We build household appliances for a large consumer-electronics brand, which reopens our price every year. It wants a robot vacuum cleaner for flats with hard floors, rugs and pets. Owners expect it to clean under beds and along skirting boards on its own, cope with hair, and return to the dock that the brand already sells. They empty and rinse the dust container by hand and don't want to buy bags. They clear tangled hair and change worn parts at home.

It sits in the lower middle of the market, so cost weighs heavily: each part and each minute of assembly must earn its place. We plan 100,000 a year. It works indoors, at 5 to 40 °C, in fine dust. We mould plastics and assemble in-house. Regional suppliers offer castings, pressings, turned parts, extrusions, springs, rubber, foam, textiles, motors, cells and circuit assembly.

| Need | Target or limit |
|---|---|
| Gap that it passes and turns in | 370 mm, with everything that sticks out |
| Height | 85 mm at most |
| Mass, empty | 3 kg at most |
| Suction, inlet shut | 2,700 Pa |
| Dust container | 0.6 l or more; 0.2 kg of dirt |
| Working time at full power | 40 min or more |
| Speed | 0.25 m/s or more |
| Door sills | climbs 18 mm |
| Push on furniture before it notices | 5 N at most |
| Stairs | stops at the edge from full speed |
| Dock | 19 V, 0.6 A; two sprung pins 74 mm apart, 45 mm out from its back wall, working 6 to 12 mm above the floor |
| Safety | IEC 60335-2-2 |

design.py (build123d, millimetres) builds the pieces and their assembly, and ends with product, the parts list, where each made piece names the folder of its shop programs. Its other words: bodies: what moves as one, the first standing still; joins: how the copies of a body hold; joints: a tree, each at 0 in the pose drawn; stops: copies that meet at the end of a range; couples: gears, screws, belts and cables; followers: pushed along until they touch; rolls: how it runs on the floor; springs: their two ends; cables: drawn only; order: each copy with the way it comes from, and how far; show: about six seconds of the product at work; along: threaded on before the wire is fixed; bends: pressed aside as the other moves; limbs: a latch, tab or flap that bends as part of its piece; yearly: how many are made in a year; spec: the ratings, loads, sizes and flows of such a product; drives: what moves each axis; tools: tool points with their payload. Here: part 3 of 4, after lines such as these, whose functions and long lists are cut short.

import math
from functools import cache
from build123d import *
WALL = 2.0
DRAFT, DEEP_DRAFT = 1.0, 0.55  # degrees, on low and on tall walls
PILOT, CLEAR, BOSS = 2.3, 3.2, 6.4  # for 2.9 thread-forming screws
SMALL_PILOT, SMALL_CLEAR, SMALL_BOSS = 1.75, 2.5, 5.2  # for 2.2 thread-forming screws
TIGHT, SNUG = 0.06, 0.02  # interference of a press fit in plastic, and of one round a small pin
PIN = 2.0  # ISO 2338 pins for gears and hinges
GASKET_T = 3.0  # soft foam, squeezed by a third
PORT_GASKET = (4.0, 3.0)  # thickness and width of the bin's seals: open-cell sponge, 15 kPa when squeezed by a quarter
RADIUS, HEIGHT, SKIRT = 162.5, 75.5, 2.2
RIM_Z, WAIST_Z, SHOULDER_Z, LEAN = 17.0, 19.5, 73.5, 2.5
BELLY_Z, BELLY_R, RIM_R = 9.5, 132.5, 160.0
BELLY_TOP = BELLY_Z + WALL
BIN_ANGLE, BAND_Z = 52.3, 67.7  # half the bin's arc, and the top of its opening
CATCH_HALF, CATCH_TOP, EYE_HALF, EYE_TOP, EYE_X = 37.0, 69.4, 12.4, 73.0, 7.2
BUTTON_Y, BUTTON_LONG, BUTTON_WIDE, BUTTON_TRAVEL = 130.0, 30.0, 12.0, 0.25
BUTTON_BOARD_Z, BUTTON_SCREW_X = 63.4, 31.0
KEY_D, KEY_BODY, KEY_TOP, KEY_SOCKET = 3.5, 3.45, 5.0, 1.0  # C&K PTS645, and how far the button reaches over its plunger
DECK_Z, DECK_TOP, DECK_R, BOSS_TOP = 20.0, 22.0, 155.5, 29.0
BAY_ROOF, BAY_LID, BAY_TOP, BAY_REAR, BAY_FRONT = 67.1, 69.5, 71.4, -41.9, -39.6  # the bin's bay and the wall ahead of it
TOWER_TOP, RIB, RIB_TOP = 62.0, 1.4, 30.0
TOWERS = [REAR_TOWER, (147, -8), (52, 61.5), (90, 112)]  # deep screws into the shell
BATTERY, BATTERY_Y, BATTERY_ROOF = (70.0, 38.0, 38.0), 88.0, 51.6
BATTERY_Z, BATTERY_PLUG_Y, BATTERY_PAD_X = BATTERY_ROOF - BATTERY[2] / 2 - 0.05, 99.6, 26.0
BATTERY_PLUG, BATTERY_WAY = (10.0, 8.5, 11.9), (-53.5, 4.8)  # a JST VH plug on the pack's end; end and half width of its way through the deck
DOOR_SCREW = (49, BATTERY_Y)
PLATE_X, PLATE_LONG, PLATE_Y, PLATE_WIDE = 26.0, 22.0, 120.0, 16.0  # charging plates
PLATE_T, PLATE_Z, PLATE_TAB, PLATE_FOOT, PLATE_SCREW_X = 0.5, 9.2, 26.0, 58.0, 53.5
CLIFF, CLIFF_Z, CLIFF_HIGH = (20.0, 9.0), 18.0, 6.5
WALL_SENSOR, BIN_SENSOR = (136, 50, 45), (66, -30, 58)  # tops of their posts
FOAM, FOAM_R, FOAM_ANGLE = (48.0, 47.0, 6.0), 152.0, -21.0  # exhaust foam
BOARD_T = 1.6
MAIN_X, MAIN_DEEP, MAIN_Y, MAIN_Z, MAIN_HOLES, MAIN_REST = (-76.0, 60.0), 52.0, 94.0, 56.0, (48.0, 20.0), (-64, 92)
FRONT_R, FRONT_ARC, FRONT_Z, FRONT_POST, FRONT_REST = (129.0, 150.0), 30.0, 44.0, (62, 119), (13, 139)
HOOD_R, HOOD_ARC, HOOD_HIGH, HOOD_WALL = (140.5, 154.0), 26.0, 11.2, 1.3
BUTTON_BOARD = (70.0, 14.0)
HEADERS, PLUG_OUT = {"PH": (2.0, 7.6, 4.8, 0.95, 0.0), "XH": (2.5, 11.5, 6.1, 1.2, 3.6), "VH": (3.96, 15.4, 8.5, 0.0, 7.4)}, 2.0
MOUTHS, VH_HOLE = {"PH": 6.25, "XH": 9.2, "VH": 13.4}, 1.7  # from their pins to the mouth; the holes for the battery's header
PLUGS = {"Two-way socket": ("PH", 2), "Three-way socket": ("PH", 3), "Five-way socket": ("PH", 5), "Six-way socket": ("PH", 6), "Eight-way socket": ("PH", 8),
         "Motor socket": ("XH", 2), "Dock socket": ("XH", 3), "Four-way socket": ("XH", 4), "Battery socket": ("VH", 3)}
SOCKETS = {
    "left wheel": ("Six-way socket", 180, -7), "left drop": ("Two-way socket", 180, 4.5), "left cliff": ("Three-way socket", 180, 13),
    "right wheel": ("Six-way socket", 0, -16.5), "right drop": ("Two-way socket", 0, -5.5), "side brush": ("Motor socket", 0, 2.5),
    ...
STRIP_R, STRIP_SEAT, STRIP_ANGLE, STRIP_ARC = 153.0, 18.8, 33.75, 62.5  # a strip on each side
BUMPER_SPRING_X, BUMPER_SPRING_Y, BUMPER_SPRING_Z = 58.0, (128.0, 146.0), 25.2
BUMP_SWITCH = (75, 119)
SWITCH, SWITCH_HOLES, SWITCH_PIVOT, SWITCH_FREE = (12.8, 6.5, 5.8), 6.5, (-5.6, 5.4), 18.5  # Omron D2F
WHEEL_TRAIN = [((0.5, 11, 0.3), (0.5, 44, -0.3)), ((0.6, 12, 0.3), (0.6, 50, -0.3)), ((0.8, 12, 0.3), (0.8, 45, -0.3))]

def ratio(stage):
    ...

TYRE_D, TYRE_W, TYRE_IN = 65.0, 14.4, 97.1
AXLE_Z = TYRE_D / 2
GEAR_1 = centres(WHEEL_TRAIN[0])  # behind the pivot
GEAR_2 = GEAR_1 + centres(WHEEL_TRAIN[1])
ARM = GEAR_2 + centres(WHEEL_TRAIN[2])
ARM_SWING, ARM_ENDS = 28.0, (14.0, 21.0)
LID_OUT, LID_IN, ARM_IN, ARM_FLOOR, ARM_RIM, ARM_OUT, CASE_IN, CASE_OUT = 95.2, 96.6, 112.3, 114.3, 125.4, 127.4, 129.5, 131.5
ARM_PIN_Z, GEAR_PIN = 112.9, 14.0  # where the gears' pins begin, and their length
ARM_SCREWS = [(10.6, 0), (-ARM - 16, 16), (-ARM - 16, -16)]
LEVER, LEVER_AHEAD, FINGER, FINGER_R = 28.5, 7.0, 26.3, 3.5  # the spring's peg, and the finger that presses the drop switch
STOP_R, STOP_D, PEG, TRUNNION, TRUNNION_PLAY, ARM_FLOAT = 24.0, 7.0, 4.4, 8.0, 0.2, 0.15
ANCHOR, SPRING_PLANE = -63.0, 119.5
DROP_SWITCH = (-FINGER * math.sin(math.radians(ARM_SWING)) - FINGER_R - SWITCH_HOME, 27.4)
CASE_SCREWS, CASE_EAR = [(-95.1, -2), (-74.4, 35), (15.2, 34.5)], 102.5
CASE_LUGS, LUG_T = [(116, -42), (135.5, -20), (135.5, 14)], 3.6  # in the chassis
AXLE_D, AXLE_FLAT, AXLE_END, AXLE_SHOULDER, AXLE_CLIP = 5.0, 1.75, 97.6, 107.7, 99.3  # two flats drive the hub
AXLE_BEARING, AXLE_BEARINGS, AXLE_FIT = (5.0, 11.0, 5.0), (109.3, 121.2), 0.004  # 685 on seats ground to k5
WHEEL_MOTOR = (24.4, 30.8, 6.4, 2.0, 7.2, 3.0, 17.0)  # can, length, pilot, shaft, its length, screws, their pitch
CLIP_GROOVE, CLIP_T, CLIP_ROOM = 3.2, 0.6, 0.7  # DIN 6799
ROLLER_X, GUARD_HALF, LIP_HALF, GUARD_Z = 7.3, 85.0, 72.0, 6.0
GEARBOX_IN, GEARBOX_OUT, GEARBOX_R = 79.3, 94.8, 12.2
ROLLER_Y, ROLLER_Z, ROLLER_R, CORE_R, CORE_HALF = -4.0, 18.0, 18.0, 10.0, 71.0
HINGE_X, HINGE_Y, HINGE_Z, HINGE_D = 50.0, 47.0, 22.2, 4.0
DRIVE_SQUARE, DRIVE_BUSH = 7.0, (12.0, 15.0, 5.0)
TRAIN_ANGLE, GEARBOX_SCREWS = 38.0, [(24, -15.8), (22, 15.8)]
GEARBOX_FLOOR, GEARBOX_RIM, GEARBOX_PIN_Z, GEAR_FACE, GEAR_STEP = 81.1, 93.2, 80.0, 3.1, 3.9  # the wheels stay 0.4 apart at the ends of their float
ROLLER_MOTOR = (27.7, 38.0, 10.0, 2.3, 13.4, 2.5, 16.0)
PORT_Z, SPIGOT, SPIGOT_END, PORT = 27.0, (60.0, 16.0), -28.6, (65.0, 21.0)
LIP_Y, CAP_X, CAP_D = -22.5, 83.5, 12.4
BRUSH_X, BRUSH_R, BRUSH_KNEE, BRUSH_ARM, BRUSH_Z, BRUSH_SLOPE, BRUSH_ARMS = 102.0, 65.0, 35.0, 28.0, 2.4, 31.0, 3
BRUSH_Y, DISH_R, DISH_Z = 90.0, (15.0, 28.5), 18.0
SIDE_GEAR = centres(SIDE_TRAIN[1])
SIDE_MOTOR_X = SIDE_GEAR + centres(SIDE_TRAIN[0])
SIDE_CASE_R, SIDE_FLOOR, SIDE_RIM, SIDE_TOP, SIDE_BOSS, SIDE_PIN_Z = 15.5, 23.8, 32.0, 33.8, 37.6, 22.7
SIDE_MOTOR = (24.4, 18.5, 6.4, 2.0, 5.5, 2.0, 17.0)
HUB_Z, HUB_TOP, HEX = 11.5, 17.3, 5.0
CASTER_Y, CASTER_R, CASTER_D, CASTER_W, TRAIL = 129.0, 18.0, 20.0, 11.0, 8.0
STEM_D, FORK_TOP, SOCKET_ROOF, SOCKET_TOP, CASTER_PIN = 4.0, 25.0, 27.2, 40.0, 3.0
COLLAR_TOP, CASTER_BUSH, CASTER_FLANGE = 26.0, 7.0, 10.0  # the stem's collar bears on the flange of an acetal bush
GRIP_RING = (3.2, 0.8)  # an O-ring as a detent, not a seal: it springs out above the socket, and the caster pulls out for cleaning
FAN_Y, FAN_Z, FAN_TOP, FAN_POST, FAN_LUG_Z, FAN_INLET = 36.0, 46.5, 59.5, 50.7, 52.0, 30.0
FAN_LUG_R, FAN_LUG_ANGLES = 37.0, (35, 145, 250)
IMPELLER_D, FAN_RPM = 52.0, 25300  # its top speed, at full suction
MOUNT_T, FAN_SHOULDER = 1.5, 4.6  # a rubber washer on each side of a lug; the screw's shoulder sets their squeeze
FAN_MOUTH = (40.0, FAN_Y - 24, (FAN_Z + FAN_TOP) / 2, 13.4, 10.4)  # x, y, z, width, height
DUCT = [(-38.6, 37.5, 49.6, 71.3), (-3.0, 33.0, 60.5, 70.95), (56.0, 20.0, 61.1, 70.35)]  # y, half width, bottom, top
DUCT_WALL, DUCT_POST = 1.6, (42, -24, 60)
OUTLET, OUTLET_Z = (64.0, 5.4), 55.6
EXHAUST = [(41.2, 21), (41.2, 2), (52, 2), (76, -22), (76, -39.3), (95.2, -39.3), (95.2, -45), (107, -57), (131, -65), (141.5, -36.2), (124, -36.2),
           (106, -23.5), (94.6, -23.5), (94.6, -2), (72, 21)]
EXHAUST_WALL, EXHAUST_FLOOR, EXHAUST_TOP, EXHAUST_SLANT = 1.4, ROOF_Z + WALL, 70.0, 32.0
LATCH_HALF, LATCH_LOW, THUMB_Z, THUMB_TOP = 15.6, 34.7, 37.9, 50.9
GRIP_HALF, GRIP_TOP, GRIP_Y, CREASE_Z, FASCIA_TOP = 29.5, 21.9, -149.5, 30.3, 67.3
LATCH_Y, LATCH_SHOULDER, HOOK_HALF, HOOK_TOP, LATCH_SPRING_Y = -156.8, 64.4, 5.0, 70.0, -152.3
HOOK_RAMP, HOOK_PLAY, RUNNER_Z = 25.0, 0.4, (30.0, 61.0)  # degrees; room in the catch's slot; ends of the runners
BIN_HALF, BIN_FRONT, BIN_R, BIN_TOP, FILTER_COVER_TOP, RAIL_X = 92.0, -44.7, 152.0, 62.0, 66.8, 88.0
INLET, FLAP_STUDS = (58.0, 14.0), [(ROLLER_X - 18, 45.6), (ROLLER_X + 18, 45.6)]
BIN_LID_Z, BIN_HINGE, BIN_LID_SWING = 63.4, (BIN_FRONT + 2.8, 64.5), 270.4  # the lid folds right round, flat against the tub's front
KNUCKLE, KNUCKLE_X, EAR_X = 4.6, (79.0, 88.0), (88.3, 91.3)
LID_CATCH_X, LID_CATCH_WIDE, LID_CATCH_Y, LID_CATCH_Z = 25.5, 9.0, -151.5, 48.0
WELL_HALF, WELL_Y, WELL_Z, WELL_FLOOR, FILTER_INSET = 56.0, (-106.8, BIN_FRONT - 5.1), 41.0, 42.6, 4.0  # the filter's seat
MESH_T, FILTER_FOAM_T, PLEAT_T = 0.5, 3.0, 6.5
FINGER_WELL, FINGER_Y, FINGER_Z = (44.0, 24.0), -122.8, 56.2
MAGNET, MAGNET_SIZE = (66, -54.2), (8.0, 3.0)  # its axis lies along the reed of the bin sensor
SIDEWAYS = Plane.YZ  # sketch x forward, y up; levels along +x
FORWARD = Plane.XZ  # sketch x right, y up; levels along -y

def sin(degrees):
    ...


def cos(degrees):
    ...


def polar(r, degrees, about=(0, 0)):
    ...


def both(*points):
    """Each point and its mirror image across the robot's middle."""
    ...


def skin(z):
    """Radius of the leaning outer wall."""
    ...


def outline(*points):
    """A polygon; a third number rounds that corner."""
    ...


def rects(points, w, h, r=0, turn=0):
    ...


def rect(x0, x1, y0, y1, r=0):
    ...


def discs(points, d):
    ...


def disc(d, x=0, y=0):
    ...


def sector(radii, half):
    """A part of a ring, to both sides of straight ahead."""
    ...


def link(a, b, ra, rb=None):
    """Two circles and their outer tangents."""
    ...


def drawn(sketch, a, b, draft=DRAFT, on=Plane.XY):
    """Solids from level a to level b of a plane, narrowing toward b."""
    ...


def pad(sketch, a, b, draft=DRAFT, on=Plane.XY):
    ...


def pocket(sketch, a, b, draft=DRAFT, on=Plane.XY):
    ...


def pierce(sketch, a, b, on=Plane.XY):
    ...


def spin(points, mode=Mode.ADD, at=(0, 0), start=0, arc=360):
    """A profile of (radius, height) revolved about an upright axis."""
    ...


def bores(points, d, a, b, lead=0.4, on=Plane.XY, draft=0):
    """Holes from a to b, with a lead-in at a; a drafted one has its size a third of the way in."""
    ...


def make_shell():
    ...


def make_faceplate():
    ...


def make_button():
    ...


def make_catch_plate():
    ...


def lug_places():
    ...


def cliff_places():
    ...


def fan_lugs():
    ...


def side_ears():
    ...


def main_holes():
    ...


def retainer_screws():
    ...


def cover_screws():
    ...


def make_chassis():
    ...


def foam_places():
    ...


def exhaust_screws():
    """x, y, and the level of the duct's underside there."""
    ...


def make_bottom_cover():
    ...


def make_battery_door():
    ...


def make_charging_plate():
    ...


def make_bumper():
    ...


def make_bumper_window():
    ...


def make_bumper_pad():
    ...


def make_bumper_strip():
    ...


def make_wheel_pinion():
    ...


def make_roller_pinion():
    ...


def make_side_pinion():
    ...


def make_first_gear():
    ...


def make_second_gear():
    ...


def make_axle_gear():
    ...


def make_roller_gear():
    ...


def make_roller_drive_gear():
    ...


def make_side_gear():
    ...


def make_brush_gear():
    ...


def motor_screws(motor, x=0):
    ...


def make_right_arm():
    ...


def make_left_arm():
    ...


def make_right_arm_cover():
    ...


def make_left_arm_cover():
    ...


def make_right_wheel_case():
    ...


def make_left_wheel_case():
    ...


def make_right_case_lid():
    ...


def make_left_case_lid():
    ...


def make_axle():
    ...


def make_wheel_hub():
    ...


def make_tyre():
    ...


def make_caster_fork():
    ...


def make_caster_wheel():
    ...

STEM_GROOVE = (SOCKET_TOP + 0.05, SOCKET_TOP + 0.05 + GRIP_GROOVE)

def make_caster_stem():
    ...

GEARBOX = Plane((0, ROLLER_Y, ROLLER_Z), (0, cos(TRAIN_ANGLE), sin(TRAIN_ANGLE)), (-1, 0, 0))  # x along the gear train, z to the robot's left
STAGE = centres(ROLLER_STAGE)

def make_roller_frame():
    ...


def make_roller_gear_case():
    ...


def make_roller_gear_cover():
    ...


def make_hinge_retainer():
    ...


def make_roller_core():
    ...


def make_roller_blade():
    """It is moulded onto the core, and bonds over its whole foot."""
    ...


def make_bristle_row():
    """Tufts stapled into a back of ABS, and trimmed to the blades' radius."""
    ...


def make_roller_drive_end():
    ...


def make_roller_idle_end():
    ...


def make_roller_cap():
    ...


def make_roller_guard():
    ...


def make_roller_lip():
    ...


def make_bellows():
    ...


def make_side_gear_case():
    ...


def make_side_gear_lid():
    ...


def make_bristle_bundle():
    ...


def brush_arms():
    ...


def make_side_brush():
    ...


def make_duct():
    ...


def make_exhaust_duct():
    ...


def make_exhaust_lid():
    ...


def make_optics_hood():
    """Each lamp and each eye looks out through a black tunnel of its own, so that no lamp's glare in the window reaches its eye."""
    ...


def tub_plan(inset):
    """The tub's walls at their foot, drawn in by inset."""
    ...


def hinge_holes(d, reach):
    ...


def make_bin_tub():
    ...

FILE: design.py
@cache
def make_bin_fascia():
    inner = lambda z: skin(z) - SKIRT
    with BuildPart() as p:
        # Lugs for the lid's catches, lands that the latch slides on, and lugs that end its rise
        y, z = LID_CATCH_Y - 1.2, LID_CATCH_Z + 1.05
        lug = drawn(outline((y, z), (y, z + 0.5), (y - 1.4, z + 2), (-159, z + 2.05), (-159, z - 0.07)), -50, 50, 0, SIDEWAYS)[0]  # its top leads the barb in
        add([lug & slab for slab in drawn(rects(both((LID_CATCH_X, z)), LID_CATCH_WIDE - 1, 8), 159, -y, DEEP_DRAFT, FORWARD)])
        pad(rects(both((17, (LATCH_SHOULDER + 27) / 2)), 1.6, LATCH_SHOULDER - 25), RADIUS, 0.1 - LATCH_Y, on=FORWARD)
        pad(rects(both((17, LATCH_SHOULDER + 1.3)), 2, 2.4), RADIUS, -LATCH_Y - 3, on=FORWARD)
        pad(rects([(0, GRIP_TOP + WALL + 1.8)], 36, 1.4), RADIUS, -LATCH_Y - 1.2, on=FORWARD)  # backs the bar that the fingers pull on
        spin([(0, RIM_Z), (inner(RIM_Z) + 1, RIM_Z), (inner(BAND_Z) + 1, BAND_Z), (0, BAND_Z)], Mode.INTERSECT)
        spin([(inner(RIM_Z), RIM_Z), (skin(RIM_Z), RIM_Z, 1.6), (skin(CREASE_Z - 0.7), CREASE_Z - 0.7), (skin(CREASE_Z + 0.7) - 0.3, CREASE_Z + 0.7),
              (skin(FASCIA_TOP) - 0.3, FASCIA_TOP - 0.08, 0.5), (inner(FASCIA_TOP), FASCIA_TOP)], start=-90 - BIN_ANGLE, arc=2 * BIN_ANGLE)
        pierce(rect(-LATCH_HALF, LATCH_HALF, LATCH_LOW, 80, 3.2) + rect(-GRIP_HALF, GRIP_HALF, 0, GRIP_TOP, 1.2), 150, RADIUS + 1, FORWARD)
    return p.part


def make_bin_latch():
    rear, half = -LATCH_Y, LATCH_HALF - 0.3
    wall = lambda z: GRIP_Y - 0.2 + (z - BELLY_Z) * sin(DEEP_DRAFT)  # 0.1 off the tub's drafted wall
    ramp = (HOOK_TOP - FASCIA_TOP + 0.3) * cos(HOOK_RAMP) / sin(HOOK_RAMP)
    with BuildPart() as p:
        pad(outline((-half, THUMB_Z, 3), (half, THUMB_Z, 3), (half, THUMB_TOP, 1), (-half, THUMB_TOP, 1)), rear, RADIUS, on=FORWARD)
        spin([(0, RIM_Z), (skin(RIM_Z) - 0.6, RIM_Z), (skin(BAND_Z) - 0.6, BAND_Z), (0, BAND_Z)], Mode.INTERSECT)
        pad(rect(-18.2, 18.2, RUNNER_Z[0], LATCH_SHOULDER) + rect(-half, half, 40, FASCIA_TOP - 0.3), rear - 1.8, rear, 0, FORWARD)
        pocket(rect(2 - half, half - 2, THUMB_Z + 2, THUMB_TOP - 2, 1), rear - 1.8, rear + 1.2, on=FORWARD)
        # Runners that lie along the tub's wall, and the shelf that the spring presses
        pad(rects(both((17.4, sum(RUNNER_Z) / 2)), 1.6, RUNNER_Z[1] - RUNNER_Z[0]) + rect(-4, 4, THUMB_Z, THUMB_Z + 1.8), rear - 1.8, -GRIP_Y - 1, on=FORWARD)
        pierce(outline((wall(RIM_Z), RIM_Z), (wall(BAND_Z), BAND_Z), (-140, BAND_Z), (-140, RIM_Z)), -20, 20, SIDEWAYS)
        tip = LATCH_Y + 0.6 + ramp
        hook = outline((LATCH_Y, 65.6), (LATCH_Y, HOOK_TOP), (LATCH_Y + 0.6, HOOK_TOP), (tip, FASCIA_TOP - 0.3), (tip, 65.8))
        add(drawn(hook, -10, 10, 0, SIDEWAYS)[0] & drawn(rect(-HOOK_HALF, HOOK_HALF, 60, 75), rear, rear - 10, DEEP_DRAFT, FORWARD)[0])
    return p.part


def well_plan(inset):
    return rect(inset - WELL_HALF, WELL_HALF - inset, WELL_Y[0] + inset, WELL_Y[1] - inset, max(6 - inset, 0.5))


WELL_MIDDLE = sum(WELL_Y) / 2
BIN_LID_TOP = BIN_LID_Z + WALL


def lid_outlet():
    return drawn(rects([(0, OUTLET_Z)], *OUTLET, 1), 0, 2.2 - WELL_Y[1], 0, FORWARD)


def finger_well(grow):
    return rects([(0, FINGER_Y)], FINGER_WELL[0] + 2 * grow, FINGER_WELL[1] + 2 * grow, 4 + grow)


def lid_catches():
    """Spring arms with pointed tips, whose barbs reach 1 under the fascia's lugs and slope at 45 degrees, so that a firm pull opens the lid."""
    y, z = LID_CATCH_Y, LID_CATCH_Z
    side = outline((y + 0.8, BIN_LID_Z), (y + 0.4, z - 3.6), (y - 0.3, z - 3.6), (y - 2.2, z - 0.3), (y - 2.2, z), (y - 1, z + 1.2), (y - 0.8, BIN_LID_Z))
    bar = drawn(side, -50, 50, 0, SIDEWAYS)[0]
    return [bar & slab for slab in drawn(rects(both((LID_CATCH_X, y)), LID_CATCH_WIDE, 8), BIN_LID_Z, z - 4, DEEP_DRAFT)]


@cache
def make_bin_lid():
    (y, z), (d, t) = BIN_HINGE, MAGNET_SIZE
    with BuildPart() as p:
        pad(tub_plan(0.5) + rects(both((LID_CATCH_X, LID_CATCH_Y + 2.2)), LID_CATCH_WIDE, 6), BIN_LID_Z, BIN_LID_TOP, 0)
        for side in (-1, 1):
            pad(disc(KNUCKLE, y, z) + rect(y - 5, y, BIN_LID_Z, BIN_LID_TOP), side * KNUCKLE_X[0], side * KNUCKLE_X[1], 0, SIDEWAYS)
        add(lid_catches())
        pad(well_plan(0), BIN_LID_Z, WELL_Z, DEEP_DRAFT)
        pocket(well_plan(1.8), BIN_LID_TOP, WELL_FLOOR, DEEP_DRAFT)
        pierce(rects([(x, WELL_MIDDLE + k) for x in range(-39, 40, 26) for k in (-12, 12)], 23, 21, 2), WELL_Z, WELL_FLOOR)
        # A well in which the fingers pinch a rib to lift the lid, or get under the filter cover's tab
        pad(finger_well(1.8), BIN_LID_Z, FINGER_Z - 1.8)
        pocket(finger_well(0), BIN_LID_TOP, FINGER_Z)
        pad(rect(-0.9, 0.9, FINGER_Y - FINGER_WELL[1] / 2 - 0.8, FINGER_Y + 2), FINGER_Z, BIN_LID_TOP)
        pad(rects([MAGNET], t + 3.6, d + 3.6, 1), BIN_LID_Z, BIN_LID_TOP - d - 1.8)
        pocket(rects([MAGNET], t + 0.25, d + 0.25), BIN_LID_TOP, BIN_LID_TOP - d - 0.2, DEEP_DRAFT)
        add(lid_outlet() + hinge_holes(PIN - SNUG, EAR_X[1] - 10), mode=Mode.SUBTRACT)
    return p.part


FILTER_TOP = WELL_FLOOR + MESH_T + FILTER_FOAM_T + PLEAT_T


def make_filter_cover():
    """Its foam ring seals the well and holds it there."""
    with BuildPart() as p:
        pad(well_plan(FILTER_INSET), BIN_LID_TOP, FILTER_TOP, DEEP_DRAFT)
        pocket(well_plan(FILTER_INSET + 1.45), FILTER_TOP, BIN_LID_TOP, DEEP_DRAFT)
        pocket(rect(-OUTLET[0] / 2 - 1, OUTLET[0] / 2 + 1, WELL_Y[1] - 8, WELL_Y[1]), FILTER_TOP, OUTLET_Z + 4)
        pad(well_plan(0.2) + rects([(0, WELL_Y[0])], 24, 20, 3), BIN_LID_TOP, FILTER_COVER_TOP, 0)
    return p.part


def make_inlet_flap():
    studs = [(x - ROLLER_X, z - PORT_Z) for x, z in FLAP_STUDS]
    with BuildPart() as p:
        pad(rect(-INLET[0] / 2 - 2.5, INLET[0] / 2 + 2.5, -INLET[1] / 2 - 2.5, studs[0][1] + 3, 2), 0, 0.8, 0)
        for at in studs:
            spin([(0, 0), (1.5, 0), (1.5, -2.1), (2.1, -2.1), (2.1, -2.35), (1.3, -2.8), (0, -2.8)], at=at)
    return p.part


# Pieces cut from sheet
def sheet(sketch, thickness):
    with BuildPart() as p:
        pad(sketch, 0, thickness, 0)
    return p.part


def make_filter_mesh():
    return sheet(Pos(0, -WELL_MIDDLE) * well_plan(2.15), MESH_T)


def make_filter_foam():
    return sheet(Pos(0, -WELL_MIDDLE) * well_plan(2.15), FILTER_FOAM_T)


def make_filter_seal():
    return sheet(Pos(0, -WELL_MIDDLE) * (well_plan(FILTER_INSET - GASKET_T) - well_plan(FILTER_INSET)), GASKET_T)


def make_lid_gasket():
    return sheet(tub_plan(0.5) - tub_plan(3.6), 2)


def port_gasket(wide, high, corner):
    thick, web = PORT_GASKET
    return sheet(rects([(0, 0)], wide + 2 * web, high + 2 * web, corner + web) - rects([(0, 0)], wide, high, corner), thick)


def make_inlet_gasket():
    return port_gasket(PORT[0] + 3.2, PORT[1] + 3.2, 7)


def make_outlet_gasket():
    return port_gasket(OUTLET[0] + 0.6, OUTLET[1] + 0.6, 1)


def make_exhaust_gasket():
    wide, high = FAN_MOUTH[3:]
    return sheet(rects([(0, 0)], wide + 3.8, high + 3.8, 2) - rects([(0, 0)], wide, high, 1), 2)


def make_battery_pad():
    return sheet(rects([(0, 0)], 12, 18, 2), GASKET_T)


def make_duct_gasket():
    _, half, low, top = DUCT[0]
    return sheet(rects([(0, 0)], 2 * half + 1, top - low, 4) - rects([(0, 0)], 2 * half - 5.2, top - low - 6.2, 1), 2)


def make_fan_gasket():
    return sheet(disc(FAN_INLET + 9) - disc(FAN_INLET), 2)


def make_fan_mount():
    return sheet(disc(9) - disc(FAN_SHOULDER), MOUNT_T)


def make_dust_seal():
    return sheet(disc(12.2) - disc(5.79), 1)  # felt that just wipes the shaft


def make_exhaust_foam():
    return sheet(rects([(0, 0)], *FOAM[:2], 2), FOAM[2])


# Boards
def main_board_plan():
    return rect(*MAIN_X, -MAIN_DEEP / 2, MAIN_DEEP / 2, 2) - discs([(x, y - MAIN_Y) for x, y in main_holes()], CLEAR)


def front_board_plan():
    return sector(FRONT_R, FRONT_ARC) - discs(both(FRONT_POST), CLEAR)

def button_board_plan():
    return rects([(0, 0)], *BUTTON_BOARD, 2) - discs(both((BUTTON_SCREW_X, 0)), SMALL_CLEAR)


def make_main_board():
    pins = [socket_place("battery") * Pos(-MOUTHS["VH"], way * HEADERS["VH"][0]) for way in (-1, 0, 1)]
    return sheet(main_board_plan() - discs([tuple(at.position)[:2] for at in pins], VH_HOLE), BOARD_T)


def make_front_board():
    return sheet(front_board_plan(), BOARD_T)


def make_button_board():
    return sheet(button_board_plan(), BOARD_T)


def socket_place(name):
    """The middle of a socket's mouth on the main board; x points out of it."""
    piece, facing, along = SOCKETS[name]
    x, y = (MAIN_X[facing == 0], along) if facing in (0, 180) else (along, sin(facing) * MAIN_DEEP / 2)
    return Pos(x, y) * Rot(0, 0, facing) * Pos(HEADERS[PLUGS[piece][0]][4], 0)


FRONT_SOCKET = Pos(0, FRONT_R[0] + 0.5) * Rot(0, 0, 270)  # on the front board, open to the rear
BUTTON_SOCKET = Pos(20.5, BUTTON_BOARD[1] / 2) * Rot(0, 0, 90)  # on the button board, to the main board
RECEIVER_SOCKET = Pos(-21, -BUTTON_BOARD[1] / 2) * Rot(0, 0, 270)  # on the button board, from the rear receiver


HOOK_REACH = PEG / 2 + 0.4  # from a peg's middle to the middle of the hook's wire behind it
# Springs: wire, outside, working coils, free length, fitted length
SPRINGS = {
    "wheel": (0.7, 6.4, 46, 44.1, 2 * HOOK_REACH + LEVER_AHEAD - ANCHOR),  # 5.8 N at the tyre, and 4.2 N at full drop
    "bumper": (0.4, 6.0, 8, 24.0, BUMPER_SPRING_Y[1] - BUMPER_SPRING_Y[0]),
    "latch": (0.45, 4.6, 9, 19.0, THUMB_Z - GRIP_TOP - WALL),
}
WHEEL_SPRING_TENSION = 2.3  # newtons wound into its closed coils


def spring(name):
    wire, outside, _, _, fitted = SPRINGS[name]
    return sheet(disc(outside) - disc(outside - 2 * wire), fitted)


def make_wheel_spring():
    return spring("wheel")


def make_bumper_spring():
    return spring("bumper")


def make_latch_spring():
    return spring("latch")


# Bought parts
def make_screw(d, length, head, high, point):
    """A pan head screw with a cross recess."""
    with BuildPart() as p:
        spin([(0, -length), (point[0] / 2, -length), (d / 2, point[1] - length), (d / 2, 0), (head / 2, 0), (head / 2, high * 0.55), (head * 0.32, high), (0, high)])
        pierce(rects([(0, 0)], d, d / 4) + rects([(0, 0)], d / 4, d), high, high * 0.4)
    return p.part


FAN_GRIP = 2 * (FAN_LUG_Z - FAN_POST) + WALL  # the length of the fan screws' shoulder


def make_fan_screw():
    """A thread-forming screw with a shoulder and a flanged head."""
    with BuildPart() as p:
        add(make_screw(2.9, FAN_GRIP + 6.5, 5.5, 2.4, (0.6, 2.3)))
        pad(disc(8), 0, 0.8, 0)
        pad(disc(FAN_SHOULDER), 0, -FAN_GRIP, 0)
    return p.part


def make_caster_bush():
    with BuildPart() as p:
        pad(disc(CASTER_FLANGE), COLLAR_TOP, SOCKET_ROOF, 0)
        pad(disc(CASTER_BUSH), SOCKET_ROOF, SOCKET_TOP, 0)
        bores([(0, 0)], STEM_D + 0.1, COLLAR_TOP, SOCKET_TOP, 0.3)
    return p.part


def make_pin(d, length):
    with BuildPart() as p:
        spin([(0, 0), (d * 0.4, 0), (d / 2, d / 10), (d / 2, length - d / 10), (d * 0.4, length), (0, length)])
    return p.part


def make_ring(bore, outside, width):
    return sheet(disc(outside) - disc(bore), width)


def make_o_ring(bore, cord):
    with BuildPart() as p:
        Torus((bore + cord) / 2, cord / 2)
    return p.part


def make_magnet(d, thick):
    return sheet(disc(d), thick)


def make_clip():
    return sheet(disc(7) - disc(CLIP_GROOVE) - outline((0, -1.35), (4, -1.6), (4, 1.6), (0, 1.35)), CLIP_T)


def make_motor(motor, encoder=False):
    """The can of a brushed motor; its face is at z = 0."""
    can, length, pilot, shaft, _, screw, _ = motor
    with BuildPart() as p:
        spin([(0, 1.6), (pilot / 2, 1.6), (pilot / 2, 0), (can / 2, 0, 0.8), (can / 2, -length, 0.5), (4, -length), (4, -length - 1.5), (0, -length - 1.5)])
        pad(rects([(0, way * 8.5) for way in (-1, 1)], 2.4, 0.5), -length, -length - 3, 0)  # terminals
        if encoder:
            pad(disc(can - 1), -length - 1.5, -length - 2.7, 0)
            pad(rect(7, 10.6, -4.5, 4.5), -length - 2.7, -length - 7, 0)  # socket
            pad(discs([polar(8.2, a) for a in (135, 225)], 3), -length - 2.7, -length - 5, 0)  # Hall sensors
        pierce(disc(shaft + 0.1), 2, -length - 10)
        pierce(discs(motor_screws(motor), screw), 0, -4.5)
    return p.part


def make_rotor(motor, encoder=False):
    _, length, _, shaft, out, _, _ = motor
    with BuildPart() as p:
        pad(disc(shaft), -length - (6 if encoder else 1.4), out, 0)
        if encoder:
            pad(disc(12), -length - 3.2, -length - 5.8, 0)  # magnet disc
    return p.part


def volute(grow):
    return disc(61 + 2 * grow, -1.5, -1.5) + rect(-1.5, 40 - 2 * grow, -32 - grow, -16 + grow)


def make_fan():
    lugs = [polar(FAN_LUG_R, a) for a in FAN_LUG_ANGLES]
    with BuildPart() as p:
        pad(volute(0), FAN_Z, FAN_TOP, 0)
        pad(Sketch([link(q, (q[0] * 0.75, q[1] * 0.75), 4.5).face() for q in lugs]), FAN_LUG_Z, FAN_LUG_Z + WALL, 0)
        pierce(volute(-1.3), FAN_Z + 1.3, FAN_TOP - 1.3)
        pad(disc(28), FAN_Z, FAN_Z - 15.5, 0)
        pierce(disc(FAN_INLET - 2) + discs(lugs, FAN_SHOULDER + 0.4), FAN_POST, FAN_TOP)
        pierce(disc(3.1), FAN_Z - 12, FAN_Z + 2)
    return p.part


def make_impeller():
    low, top = FAN_Z + 1.8, FAN_TOP - 1.8
    with BuildPart() as p:
        spin([(0, FAN_Z - 11.9), (1.5, FAN_Z - 11.9), (1.5, low), (IMPELLER_D / 2, low), (IMPELLER_D / 2, low + 1), (7, low + 1), (2.5, low + 5), (0, low + 5)])
        pad(Sketch([rects([polar(18.5, 40 * k)], 18, 1, 0, 40 * k + 45).face() for k in range(9)]), low, top, 0)
        pad(disc(IMPELLER_D) - disc(FAN_INLET - 2), top - 1, top, 0)
    return p.part


def make_battery():
    """Four 18650 cells and their protection board in a sleeve."""
    with BuildPart() as p:
        pad(rects([(0, 0)], *BATTERY[1:], 9), -BATTERY[0] / 2, BATTERY[0] / 2, 0, SIDEWAYS)
        pad(rects([(BATTERY_PLUG_Y - BATTERY_Y, 0)], *BATTERY_PLUG[1:]), -BATTERY[0] / 2, -BATTERY[0] / 2 - BATTERY_PLUG[0], 0, SIDEWAYS)  # the lead's plug on the pack's header
    return p.part


def make_switch():
    long, high, thick = SWITCH
    with BuildPart() as p:
        pad(rect(-long / 2, long / 2, -1.5, high - 1.5), 0, thick, 0)
        pad(rects([(x, -3) for x in (-5.1, 0, 5.1)], 0.9, 3), thick / 2 - 0.3, thick / 2 + 0.3, 0)
        pierce(discs(both((SWITCH_HOLES / 2, 0)), PIN), 0, thick)
    return p.part


def make_switch_lever():
    with BuildPart() as p:
        pad(link(SWITCH_PIVOT, polar(12.3, SWITCH_FREE, SWITCH_PIVOT), 0.15) + disc(0.8, *SWITCH_PIVOT), 1.1, SWITCH[2] - 1.1, 0)
    return p.part


def make_key_switch():
    return sheet(rects([(0, 0)], 6, 6, 0.3), KEY_BODY)


def make_key_plunger():
    return sheet(disc(KEY_D), KEY_TOP - KEY_BODY - BUTTON_TRAVEL)


def make_cliff_sensor():
    with BuildPart() as p:
        pad(rects([(0, 0)], *CLIFF, 1.5), CLIFF_Z, DECK_TOP, 0)
        pad(rects([(0, 0)], CLIFF[0] + 2, CLIFF[1] + 2, 2), DECK_TOP, DECK_TOP + CLIFF_HIGH, 0)
        pierce(discs(both((4.5, 0)), 5), CLIFF_Z, CLIFF_Z + 2)  # emitter and receiver
    return p.part


def make_sensor(eyes):
    """A small cased sensor with one screw lug; it looks along x."""
    with BuildPart() as p:
        pad(link((0, 0), (5, 0), 3.6), 0, WALL, 0)
        pad(rect(3.6, 9.1, -7, 7, 1), 0, 7, 0)
        pierce(disc(CLEAR), 0, WALL)
        if eyes:
            pierce(discs(both((3.3, 3.5)), 4), 9.1, 8, SIDEWAYS)
    return p.part


def make_rear_receiver():
    with BuildPart() as p:
        pad(rect(-11, 11, 0, 4.4), 0, 3.3, 0)
        pad(discs(both((EYE_X, 1.5)), 2.4), 0, 1.2, 20, FORWARD)
    return p.part


def make_pleated_filter():
    half, deep = WELL_HALF - FILTER_INSET - 1.1, (WELL_Y[1] - WELL_Y[0]) / 2 - FILTER_INSET - 1.1
    crest = [(-half + half * k / 20, 0.3 + (PLEAT_T - 1.4) * (k % 2)) for k in range(41)]
    with BuildPart() as p:
        pad(Pos(0, -WELL_MIDDLE) * (well_plan(FILTER_INSET) - well_plan(FILTER_INSET + 1.7)), 0, PLEAT_T, 0)
        pad(outline(*crest, *[(x, z + 0.8) for x, z in reversed(crest)]), -deep, deep, 0, FORWARD)
        rear = -deep - 0.5
        tab = outline((rear, PLEAT_T - 1), (rear + 3.4, PLEAT_T - 1), (rear + 3.4, PLEAT_T + 11), (rear + 2.4, PLEAT_T + 11), (rear + 2.4, PLEAT_T), (rear, PLEAT_T))
        pad(tab, -9, 9, 0, SIDEWAYS)  # pulls it out of its well
    return p.part


def make_socket(piece):
    """A JST side-entry header with its keyed plug in it."""
    series, ways = PLUGS[piece]
    pitch, deep, high, wall, _ = HEADERS[series]
    half = ways * pitch / 2
    with BuildPart() as p:
        pad(rect(-deep, 0, -half - wall, half + wall), 0, high, 0)
        pad(rect(0, PLUG_OUT, -half, half), 0.4, high - 0.4, 0)
        pierce(rect(-3, 0, -0.8, 0.8), high - 0.4, high)  # keyway
    return p.part


# Places
SIDES = (-1, 1)
FLIP = Rot(180, 0, 0)
ALONG_Y = Rot(-90, 0, 0)
HANDED = Location(Plane((0, ARM, AXLE_Z), (0, 1, 0), (1, 0, 0)))
TRAIN = Location(GEARBOX)
ROLLER = Pos(ROLLER_X, ROLLER_Y, ROLLER_Z)
CAP = Pos(CAP_X, ROLLER_Y, ROLLER_Z) * Rot(0, 90, 0)
BRUSH = Pos(BRUSH_X, BRUSH_Y)
CASTER = Pos(0, CASTER_Y) * Rot(0, 0, 90)
MAIN_TOP = Pos(0, MAIN_Y, MAIN_Z + BOARD_T)
FRONT_TOP = Pos(0, 0, FRONT_Z + BOARD_T)
BUTTON_TOP = Pos(0, BUTTON_Y, BUTTON_BOARD_Z + BOARD_T)
DROP_SWITCHES = [HANDED * Pos(*DROP_SWITCH, z) * Rot(0, 0, -90) for z in (-CASE_IN, CASE_IN - SWITCH[2])]
BUMP_SWITCHES = [Pos(-BUMP_SWITCH[0], BUMP_SWITCH[1], DECK_TOP + SWITCH[2]) * Rot(0, 180, 0), Pos(*BUMP_SWITCH, DECK_TOP)]


def module(side, x, y, z):
    """A place in the left or right wheel module, facing outward."""
    return Location(Plane((side * z, ARM + x, AXLE_Z + y), (0, 1, 0), (side, 0, 0)))


def from_below(points, z):
    return [Pos(x, y, z) * FLIP for x, y in points]


def from_above(points, z):
    return [Pos(x, y, z) for x, y in points]


def sockets(piece):
    return [MAIN_TOP * socket_place(name) for name in SOCKETS if SOCKETS[name][0] == piece]


if __name__ == "__main__":
    screw, stub_screw = (make_screw(2.9, length, 5.5, 2.4, (0.6, 2.3)) for length in (9.5, 6.5))
    small_screw, long_small_screw = (make_screw(2.2, length, 4.2, 1.8, (0.4, 1.8)) for length in (6.5, 9.5))
    m3, m25, m2 = make_screw(3, 5, 5.6, 2.4, (2.3, 0.35)), make_screw(2.5, 5, 5, 2.1, (1.9, 0.3)), make_screw(2, 4, 4, 1.6, (1.5, 0.25))
    gear_pin, hinge_pin, clip = make_pin(PIN, GEAR_PIN), make_pin(PIN, 10), make_clip()
    outer_ring, inner_ring = make_ring(7.3, *AXLE_BEARING[1:]), make_ring(AXLE_D, 6.9, AXLE_BEARING[2])
    wheel_motor, wheel_rotor = make_motor(WHEEL_MOTOR, True), make_rotor(WHEEL_MOTOR, True)
    wheel_pinion, first_gear, second_gear, axle_gear, axle = make_wheel_pinion(), make_first_gear(), make_second_gear(), make_axle_gear(), make_axle()
    wheel_spring, bumper_spring, switch, lever = make_wheel_spring(), make_bumper_spring(), make_switch(), make_switch_lever()
    roller_gear, retainer, blade, bristles = make_roller_gear(), make_hinge_retainer(), make_roller_blade(), make_bristle_row()
    plate, cliff_sensor, foam, mount, gasket = make_charging_plate(), make_cliff_sensor(), make_exhaust_foam(), make_fan_mount(), make_outlet_gasket()
    battery_pad, filter_seal = make_battery_pad(), make_filter_seal()
    socket = {piece: make_socket(piece) for piece in PLUGS}
    strip, fan_screw = make_bumper_strip(), make_fan_screw()
    assembly = Compound(children=[
        Pos() * make_chassis(),  # Chassis-1
        Pos() * make_shell(),  # Shell-1
        Pos() * make_faceplate(),  # Faceplate-1
        Pos() * make_catch_plate(),  # Catch plate-1
        Pos() * make_bottom_cover(),  # Bottom cover-1
        Pos() * make_battery_door(),  # Battery door-1
        *[at * screw for at in from_below(both(*TOWERS), TOWER_TOP - WALL)],  # Shell screw
        *[at * screw for at in from_below(cover_screws(), DECK_Z - WALL)],  # Cover screw
        *[at * screw for at in from_below(both(DOOR_SCREW), DECK_Z - WALL)],  # Door screw
        *[at * battery_pad for at in from_above(both((BATTERY_PAD_X, BATTERY_Y)), BELLY_TOP)],  # Battery pad
        Pos(0, BATTERY_Y, BATTERY_Z) * make_battery(),  # Battery-1
        *[Pos(side * PLATE_X, PLATE_Y) * Rot(0, 0, 90 - side * 90) * plate for side in SIDES],  # Charging plate
        *[at * stub_screw for at in from_below(both((PLATE_SCREW_X, PLATE_Y)), DECK_Z - PLATE_T)],  # Plate screw
        Pos() * make_bumper(),  # Bumper-1
        Pos() * make_bumper_window(),  # Bumper window-1
        Pos() * make_bumper_pad(),  # Bumper pad-1
        *[Rot(0, 0, 90 - side * (90 - STRIP_ANGLE)) * strip for side in SIDES],  # Bumper strip
        *[at * small_screw for at in from_below(lug_places(), STRIP_SEAT)],  # Strip screw
        *[Pos(x, y, BUMPER_SPRING_Z) * ALONG_Y * bumper_spring for x, y in both((BUMPER_SPRING_X, BUMPER_SPRING_Y[0]))],  # Bumper spring
        *[at * switch for at in BUMP_SWITCHES],  # Bump switch
        *[at * lever for at in BUMP_SWITCHES],  # Bump switch lever
        HANDED * make_left_wheel_case(),  # Left wheel case-1
        HANDED * make_right_wheel_case(),  # Right wheel case-1
        HANDED * make_left_case_lid(),  # Left case lid-1
        HANDED * make_right_case_lid(),  # Right case lid-1
        HANDED * make_left_arm(),  # Left arm-1
        HANDED * make_right_arm(),  # Right arm-1
        HANDED * make_left_arm_cover(),  # Left arm cover-1
        HANDED * make_right_arm_cover(),  # Right arm cover-1
        *[module(side, *q, CASE_EAR + WALL) * small_screw for side in SIDES for q in CASE_SCREWS],  # Case screw
        *[module(side, *q, ARM_OUT) * long_small_screw for side in SIDES for q in ARM_SCREWS],  # Arm screw
        *[at * screw for at in from_below([(side * x, y) for side in SIDES for x, y in CASE_LUGS], DECK_Z - LUG_T)],  # Module screw
        *[module(side, 0, 0, ARM_IN) * wheel_motor for side in SIDES],  # Wheel motor
        *[module(side, 0, 0, ARM_IN) * wheel_rotor for side in SIDES],  # Wheel rotor
        *[module(side, *q, ARM_FLOOR) * m3 for side in SIDES for q in motor_screws(WHEEL_MOTOR)],  # Wheel motor screw
        *[module(side, 0, 0, ARM_FLOOR + 0.3) * Rot(0, 0, 180) * wheel_pinion for side in SIDES],  # Wheel pinion
        *[module(side, -GEAR_1, 0, ARM_FLOOR + 0.3) * first_gear for side in SIDES],  # First gear
        *[module(side, -GEAR_2, 0, ARM_RIM - 0.2) * FLIP * second_gear for side in SIDES],  # Second gear
        *[module(side, -ARM, 0, ARM_FLOOR + 0.4) * axle_gear for side in SIDES],  # Axle gear
        *[module(side, -x, 0, ARM_PIN_Z) * gear_pin for side in SIDES for x in (GEAR_1, GEAR_2)],  # Arm pin
        *[module(side, -ARM, 0, z) * outer_ring for side in SIDES for z in AXLE_BEARINGS],  # Axle bearing outer
        *[module(side, -ARM, 0, z) * inner_ring for side in SIDES for z in AXLE_BEARINGS],  # Axle bearing inner
        *[module(side, -ARM, 0, AXLE_END) * axle for side in SIDES],  # Axle
        *[module(side, -ARM, 0, TYRE_IN) * make_wheel_hub() for side in SIDES],  # Wheel hub
        *[module(side, -ARM, 0, TYRE_IN) * make_tyre() for side in SIDES],  # Tyre
        *[module(side, -ARM, 0, AXLE_CLIP + 0.05) * clip for side in SIDES],  # Axle clip
        *[Pos(side * SPRING_PLANE, ARM + ANCHOR - HOOK_REACH, AXLE_Z + LEVER) * ALONG_Y * Rot(0, 0, 90) * wheel_spring for side in SIDES],  # Wheel spring
        *[at * switch for at in DROP_SWITCHES],  # Drop switch
        *[at * lever for at in DROP_SWITCHES],  # Drop switch lever
        CASTER * make_caster_fork(),  # Caster fork-1
        CASTER * make_caster_stem(),  # Caster stem-1
        CASTER * Pos(-TRAIL, 0, CASTER_D / 2) * ALONG_Y * make_caster_wheel(),  # Caster wheel-1
        CASTER * Pos(-TRAIL, -12, CASTER_D / 2) * ALONG_Y * make_pin(CASTER_PIN, 24),  # Caster pin-1
        CASTER * Pos(0, 0, STEM_GROOVE[0] + GRIP_RING[1] / 2) * make_o_ring(*GRIP_RING),  # Caster ring-1
        CASTER * make_caster_bush(),  # Caster bush-1
        Pos() * make_roller_frame(),  # Roller frame-1
        *[Pos(x, y, DECK_Z - WALL) * retainer for x, y in both((HINGE_X, HINGE_Y))],  # Hinge retainer
        *[at * screw for at in from_below(retainer_screws(), DECK_Z - WALL)],  # Retainer screw
        TRAIN * make_roller_gear_case(),  # Roller gear case-1
        TRAIN * make_roller_gear_cover(),  # Roller gear cover-1
        *[TRAIN * Pos(*q, GEARBOX_FLOOR + 1.9) * long_small_screw for q in GEARBOX_SCREWS],  # Gearbox screw
        TRAIN * Pos(3 * STAGE, 0, GEARBOX_IN) * make_motor(ROLLER_MOTOR),  # Roller motor-1
        TRAIN * Pos(3 * STAGE, 0, GEARBOX_IN) * make_rotor(ROLLER_MOTOR),  # Roller rotor-1
        *[TRAIN * Pos(*q, GEARBOX_FLOOR) * m25 for q in motor_screws(ROLLER_MOTOR, 3 * STAGE)],  # Roller motor screw
        TRAIN * Pos(3 * STAGE, 0, GEARBOX_FLOOR + 2 * GEAR_STEP + 0.1) * make_roller_pinion(),  # Roller pinion-1
        *[TRAIN * Pos(k * STAGE, 0, GEARBOX_FLOOR + (k + 1) * GEAR_STEP) * FLIP * roller_gear for k in (1, 2)],  # Roller gear
        *[TRAIN * Pos(k * STAGE, 0, GEARBOX_PIN_Z) * gear_pin for k in (1, 2)],  # Roller gear pin
        TRAIN * Pos(0, 0, GEARBOX_FLOOR + 0.3) * make_roller_drive_gear(),  # Roller drive gear-1
        TRAIN * Pos(0, 0, GEARBOX_FLOOR - DRIVE_BUSH[2]) * make_ring(DRIVE_BUSH[0] + 0.02, *DRIVE_BUSH[1:]),  # Roller bush-1
        TRAIN * Pos(0, 0, GEARBOX_RIM - 3) * make_ring(4.02, 7, 3),  # Roller end bush-1
        ROLLER * make_roller_core(),  # Roller core-1
        *[ROLLER * Rot(a, 0, 0) * blade for a in (0, 180)],  # Roller blade
        *[ROLLER * Rot(a, 0, 0) * bristles for a in (90, 270)],  # Bristle row
        ROLLER * Pos(-CORE_HALF, 0, 0) * Rot(0, -90, 0) * make_roller_drive_end(),  # Roller drive end-1
        ROLLER * Pos(CORE_HALF, 0, 0) * Rot(0, 90, 0) * make_roller_idle_end(),  # Roller idle end-1
        CAP * Pos(0, 0, -8.2) * make_pin(3, 12),  # Roller pin-1
        CAP * make_roller_cap(),  # Roller cap-1
        CAP * make_ring(4.6, 7, 3),  # Cap bearing outer-1
        CAP * make_ring(3, 4.3, 3),  # Cap bearing inner-1
        Pos() * make_roller_guard(),  # Roller guard-1
        Pos() * make_roller_lip(),  # Roller lip-1
        Pos() * make_bellows(),  # Bellows-1
        BRUSH * make_side_gear_case(),  # Side gear case-1
        BRUSH * make_side_gear_lid(),  # Side gear lid-1
        *[at * screw for at in from_above(side_ears(), SIDE_TOP)],  # Side drive screw
        BRUSH * Pos(-SIDE_MOTOR_X, 0, SIDE_TOP) * FLIP * make_motor(SIDE_MOTOR),  # Side motor-1
        BRUSH * Pos(-SIDE_MOTOR_X, 0, SIDE_TOP) * FLIP * make_rotor(SIDE_MOTOR),  # Side rotor-1
        *[BRUSH * at * m2 for at in from_below(motor_screws(SIDE_MOTOR, -SIDE_MOTOR_X), SIDE_RIM)],  # Side motor screw
        BRUSH * Pos(-SIDE_MOTOR_X, 0, SIDE_RIM - 3.6) * make_side_pinion(),  # Side pinion-1
        BRUSH * Pos(-SIDE_GEAR, 0, SIDE_RIM - 0.3) * FLIP * make_side_gear(),  # Side gear-1
        BRUSH * Pos(-SIDE_GEAR, 0, SIDE_PIN_Z) * gear_pin,  # Side gear pin-1
        BRUSH * Pos(0, 0, SIDE_FLOOR + 0.3) * make_brush_gear(),  # Brush gear-1
        BRUSH * Pos(0, 0, SIDE_FLOOR - 4) * make_ring(6.02, 9, 4),  # Brush bush-1
        BRUSH * Pos(0, 0, SIDE_RIM) * make_ring(3.02, 6, 3),  # Brush end bush-1
        BRUSH * Pos(0, 0, SIDE_FLOOR - 6.2) * make_dust_seal(),  # Dust seal-1
        BRUSH * make_side_brush(),  # Side brush-1
        *[BRUSH * at * make_bristle_bundle() for at in brush_arms()],  # Bristle bundle
        BRUSH * Pos(0, 0, HUB_Z) * FLIP * small_screw,  # Brush screw-1
        Pos(0, FAN_Y) * make_fan(),  # Fan-1
        Pos(0, FAN_Y) * make_impeller(),  # Impeller-1
        *[at * mount for z in (FAN_POST - 0.1, FAN_LUG_Z + WALL - 0.1) for at in from_above(fan_lugs(), z)],  # Fan mount
        *[at * fan_screw for at in from_above(fan_lugs(), FAN_POST + FAN_GRIP)],  # Fan screw
        Pos(0, FAN_Y, FAN_TOP) * make_fan_gasket(),  # Fan gasket-1
        Pos() * make_duct(),  # Duct-1
        Pos(0, DUCT[0][0], (DUCT[0][2] + DUCT[0][3]) / 2) * Rot(90, 0, 0) * make_duct_gasket(),  # Duct gasket-1
        *[at * screw for at in from_above(both(DUCT_POST), DUCT_POST[2] + 2.25)],  # Duct screw
        *[Pos(0, y, OUTLET_Z) * Rot(90, 0, 0) * gasket for y in (BAY_REAR - 0.33, BIN_FRONT - 2.26)],  # Outlet gasket
        Pos(ROLLER_X, BAY_REAR + 0.05, PORT_Z) * Rot(90, 0, 0) * make_inlet_gasket(),  # Inlet gasket-1
        *[at * Pos(0, FOAM[2] / 2, z + FOAM[1] / 2) * Rot(90, 0, 0) * foam for at, z in zip(foam_places(), (DECK_TOP, DECK_TOP + EXHAUST_WALL))],  # Exhaust foam
        Pos() * make_exhaust_duct(),  # Exhaust duct-1
        Pos() * make_exhaust_lid(),  # Exhaust lid-1
        Pos(EXHAUST[0][0] - 1.8, *FAN_MOUTH[1:3]) * SIDEWAYS.location * make_exhaust_gasket(),  # Exhaust gasket-1
        *[Pos(x, y, floor - WALL) * FLIP * screw for x, y, floor in exhaust_screws()],  # Exhaust screw
        Pos() * make_bin_tub(),  # Bin tub-1
        Pos() * make_bin_fascia(),  # Bin fascia-1
        Pos() * make_bin_latch(),  # Bin latch-1
        Pos(0, LATCH_SPRING_Y, GRIP_TOP + WALL) * make_latch_spring(),  # Latch spring-1
        Pos() * make_bin_lid(),  # Bin lid-1
        *[Pos(side * (EAR_X[1] - 10), *BIN_HINGE) * Rot(0, side * 90, 0) * hinge_pin for side in SIDES],  # Lid pin
        Pos(0, 0, BIN_LID_Z - 2) * make_lid_gasket(),  # Lid gasket-1
        Pos(*MAGNET, BIN_LID_TOP - MAGNET_SIZE[0] / 2 - 0.2) * Rot(0, 90, 0) * Pos(0, 0, -MAGNET_SIZE[1] / 2) * make_magnet(*MAGNET_SIZE),  # Bin magnet-1
        Pos(0, WELL_MIDDLE, WELL_FLOOR) * make_filter_mesh(),  # Filter mesh-1
        Pos(0, WELL_MIDDLE, WELL_FLOOR + MESH_T) * make_filter_foam(),  # Filter foam-1
        Pos(0, WELL_MIDDLE, FILTER_TOP - PLEAT_T) * make_pleated_filter(),  # Pleated filter-1
        *[Pos(0, WELL_MIDDLE, z - GASKET_T) * filter_seal for z in (FILTER_TOP - 1, BIN_LID_TOP)],  # Filter seal
        Pos() * make_filter_cover(),  # Filter cover-1
        Pos(ROLLER_X, BIN_FRONT - 2.45, PORT_Z) * Rot(90, 0, 0) * make_inlet_flap(),  # Inlet flap-1
        Pos(0, MAIN_Y, MAIN_Z) * make_main_board(),  # Main board-1
        *[at * screw for at in from_above(main_holes(), MAIN_Z + BOARD_T)],  # Main board screw
        Pos(0, 0, FRONT_Z) * make_front_board(),  # Front board-1
        FRONT_TOP * make_optics_hood(),  # Optics hood-1
        *[at * screw for at in from_above(both(FRONT_POST), FRONT_Z + BOARD_T + HOOD_WALL)],  # Front board screw
        Pos(0, BUTTON_Y, BUTTON_BOARD_Z) * make_button_board(),  # Button board-1
        *[at * small_screw for at in from_below(both((BUTTON_SCREW_X, BUTTON_Y)), BUTTON_BOARD_Z)],  # Button board screw
        Pos(0, BUTTON_Y) * make_button(),  # Button-1
        BUTTON_TOP * make_key_switch(),  # Key switch-1
        BUTTON_TOP * Pos(0, 0, KEY_BODY + BUTTON_TRAVEL) * make_key_plunger(),  # Key plunger-1
        *[at * socket["Two-way socket"] for at in sockets("Two-way socket")],  # Two-way socket
        *[at * socket["Three-way socket"] for at in [*sockets("Three-way socket"), BUTTON_TOP * RECEIVER_SOCKET]],  # Three-way socket
        *[at * socket["Five-way socket"] for at in [*sockets("Five-way socket"), BUTTON_TOP * BUTTON_SOCKET]],  # Five-way socket
        *[at * socket["Six-way socket"] for at in sockets("Six-way socket")],  # Six-way socket
        *[at * socket["Eight-way socket"] for at in [*sockets("Eight-way socket"), FRONT_TOP * FRONT_SOCKET]],  # Eight-way socket
        *[at * socket["Motor socket"] for at in sockets("Motor socket")],  # Motor socket
        *[at * socket["Dock socket"] for at in sockets("Dock socket")],  # Dock socket
        *[at * socket["Four-way socket"] for at in sockets("Four-way socket")],  # Four-way socket
        *[at * socket["Battery socket"] for at in sockets("Battery socket")],  # Battery socket
        *[Pos(x, y) * Rot(0, 0, turn) * cliff_sensor for x, y, turn in cliff_places()],  # Cliff sensor
        Pos(*WALL_SENSOR) * Rot(0, 0, 20) * make_sensor(True),  # Wall sensor-1
        Pos(*BIN_SENSOR) * Rot(0, 0, -90) * make_sensor(False),  # Bin sensor-1
        *[Pos(x, y, z + WALL) * screw for x, y, z in (WALL_SENSOR, BIN_SENSOR)],  # Sensor screw
        Pos(0, -150.3, CATCH_TOP) * make_rear_receiver(),  # Rear receiver-1
    ])


# The product
UP, DOWN, LEFT, RIGHT, AHEAD, BACK = [0, 0, 1], [0, 0, -1], [-1, 0, 0], [1, 0, 0], [0, 1, 0], [0, -1, 0]
WHITE, GREY, DARK, BLACK, GEAR = "#f1f1f1 plastic", "#585858 plastic", "#2c2c2c plastic", "#121212 plastic", "#ece6d6 plastic"
HANDS = {"left": -1, "right": 1}


def made(material, finish, *names, **words):
    return {name: {"folder": name.lower().replace(" ", "_"), "material": material, "finish": finish, **words} for name in names}


def standard(size, *names):
    return {name: {"bought": size} for name in names}


def unit(what, material, finish, grams, **words):
    return {"bought": what, "material": material, "finish": finish, "grams": grams, **words}


def motor_unit(what, motor, grams, pitch):
    threads = [{"male": False, "d": motor[5], "pitch": pitch, "from": [x, y, 0], "to": [x, y, -4.5]} for x, y in motor_screws(motor)]
    return unit(what, "steel", "zinc steel", grams, threads=threads)


def copies(name, count, first=1):
    return [f"{name}-{k}" for k in range(first, first + count)]


def own(side, name, count=1):
    """The copies of a piece that belong to one wheel module."""
    return copies(name, count, 1 + count * (side > 0))


def put(names, way=None, travel=30, **words):
    step = {"put": [names] if isinstance(names, str) else names, **words}
    return {**step, "from": way, "travel": travel} if way else step


def group(name, *steps):
    return {"group": name, "steps": list(steps)}


def hinge(name, on, at, axis, **words):
    return {"name": name, "type": "hinge", "on": on, "moves": name, "at": list(at), "axis": axis, **words}


def slide(name, on, at, axis, reach, **words):
    return {"name": name, "type": "slide", "on": on, "moves": name, "at": list(at), "axis": axis, "range": reach, **words}


def mesh(follows, drive, stage, follower, driver):
    return {"follows": follows, "drive": drive, "ratio": -ratio(stage), "between": [follower, driver]}


def on_train(k):
    return GEARBOX.from_local_coords((k * STAGE, 0, GEARBOX_FLOOR + 6))

def wheel_bodies(hand, side):
    name = hand.title()
    arm = [f"{name} arm-1", f"{name} arm cover-1", *own(side, "Arm screw", 3), *own(side, "Wheel motor"), *own(side, "Wheel motor screw", 2), *own(side, "Arm pin", 2), *own(side, "Axle bearing outer", 2)]
    wheel = [own(side, piece)[0] for piece in ("Wheel hub", "Tyre", "Axle", "Axle gear", "Axle clip")] + own(side, "Axle bearing inner", 2)
    return {f"{hand} arm": arm, f"{hand} wheel": wheel, f"{hand} second gear": own(side, "Second gear"), f"{hand} first gear": own(side, "First gear"),
            f"{hand} rotor": own(side, "Wheel rotor") + own(side, "Wheel pinion")}


def wheel_joints(hand, side):
    at = lambda behind, x: (side * x, ARM - behind, AXLE_Z)
    arm = f"{hand} arm"
    return [hinge(arm, "chassis", at(0, ARM_IN), RIGHT, range=[0, ARM_SWING], holds_by="load", lifted=True), hinge(f"{hand} wheel", arm, at(ARM, ARM_IN), RIGHT),
            hinge(f"{hand} second gear", arm, at(GEAR_2, SPRING_PLANE), RIGHT), hinge(f"{hand} first gear", arm, at(GEAR_1, SPRING_PLANE), RIGHT), hinge(f"{hand} rotor", arm, at(0, ARM_IN), RIGHT)]


def wheel_couples(hand, side):
    pinion, first, second, last = (own(side, piece)[0] for piece in ("Wheel pinion", "First gear", "Second gear", "Axle gear"))
    return [mesh(f"{hand} second gear", f"{hand} wheel", WHEEL_TRAIN[2], second, last), mesh(f"{hand} first gear", f"{hand} second gear", WHEEL_TRAIN[1], first, second),
            mesh(f"{hand} rotor", f"{hand} first gear", WHEEL_TRAIN[0], pinion, first)]


def wheel_joins(hand, side):
    name, one = hand.title(), lambda piece: own(side, piece)[0]
    pressed = [*zip(own(side, "Axle bearing outer", 2), (f"{name} arm-1", f"{name} arm cover-1")),
               *[(ring, one("Axle")) for ring in own(side, "Axle bearing inner", 2)], (one("Axle gear"), one("Axle")), (one("Wheel hub"), one("Axle")),
               (one("Wheel pinion"), one("Wheel rotor"))]
    return [[a, b, "press"] for a, b in pressed] + [[one("Tyre"), one("Wheel hub"), "overmould"], [one("Drop switch"), f"{name} wheel case-1", "snap"]]


def wheel_order(hand, side):
    name, out, back = hand.title(), [side, 0, 0], [-side, 0, 0]
    bearings = list(zip(own(side, "Axle bearing outer", 2), own(side, "Axle bearing inner", 2)))
    return [
        group(f"{hand} axle", put(own(side, "Axle gear")), put(own(side, "Axle"), back)),
        group(f"{hand} arm cover", put(f"{name} arm cover-1"), put(list(bearings[1]), back, 12)),
        group(f"{hand} arm", put(f"{name} arm-1"), put(list(bearings[0]), out, 20), put(own(side, "Wheel motor") + own(side, "Wheel rotor"), back),
              put(own(side, "Wheel motor screw", 2), out, 20), put(own(side, "Wheel pinion"), out, 15), put(own(side, "Arm pin", 2), out, 20), put(own(side, "First gear"), out, 15),
              put(f"@{hand} axle", out, 32), put(own(side, "Second gear"), out, 15), put(f"@{hand} arm cover", out, 15), put(own(side, "Arm screw", 3), out, 12)),
        group(f"{hand} wheel", put(own(side, "Wheel hub")), put(own(side, "Tyre"), out, 20)),  # the tyre is moulded on
        group(f"{hand} module", put(f"{name} wheel case-1"), put(own(side, "Drop switch") + own(side, "Drop switch lever"), back, 36), put(f"@{hand} arm", back, 40),
              put(own(side, "Wheel spring"), back), put(f"@{hand} wheel", back, 20), put(own(side, "Axle clip"), path=[[0, -5.2, 0], [-side * 8, 0, 0]]),
              put(f"{name} case lid-1", back), put(own(side, "Case screw", 3), out, 40)),
    ]


def lead(d, colour, *corners, ends_on="chassis"):
    """A core through its corners, which are rounded to a little over three diameters."""
    corners = [Vector(*q) for q in corners]
    ways = [(b - a).normalized() for a, b in zip(corners, corners[1:])]
    stations = [(corners[0], ways[0])]
    for corner, a, b in zip(corners[1:], ways, ways[1:]):
        reach = 3.3 * d * math.tan(math.radians(a.get_angle(b)) / 2)
        stations += [(q, way) for q, way in ((corner - a * reach, a), (corner + b * reach, b)) if (q - stations[-1][0]).length > 1 and (q - corners[-1]).length > 1]
    through = [["chassis", list(q), list(way)] for q, way in stations] + [[ends_on, list(corners[-1]), list(ways[-1])]]
    return {"d": d, "finish": f"{colour} plastic", "through": through}


def twin(d, colour, *corners, **words):
    """A feed and its black return, side by side along one way."""
    corners = [Vector(*q) for q in corners]
    ways = [(b - a).normalized() for a, b in zip(corners, corners[1:])]
    aside = ways[0].cross(Vector(UP)).normalized() * (d / 2)
    offsets = [aside]
    for a, b in zip(ways, ways[1:]):
        mitre = a + b
        offsets.append(aside - a * (aside.dot(mitre) / a.dot(mitre)))
        aside = offsets[-1] - b * offsets[-1].dot(b)
    return [lead(d, shade, *[tuple(q + off * way) for q, off in zip(corners, [*offsets, aside])], **words) for shade, way in ((colour, 1), ("black", -1))]


def plug(name, out, pin=0):
    """Where a lead leaves its plug on the main board, and a corner further out."""
    pitch, _, high, _, _ = HEADERS[PLUGS[SOCKETS[name][0]][0]]
    return [tuple((MAIN_TOP * socket_place(name) * Pos(PLUG_OUT + reach, pin * pitch / 2, high / 2)).position) for reach in (0, out)]
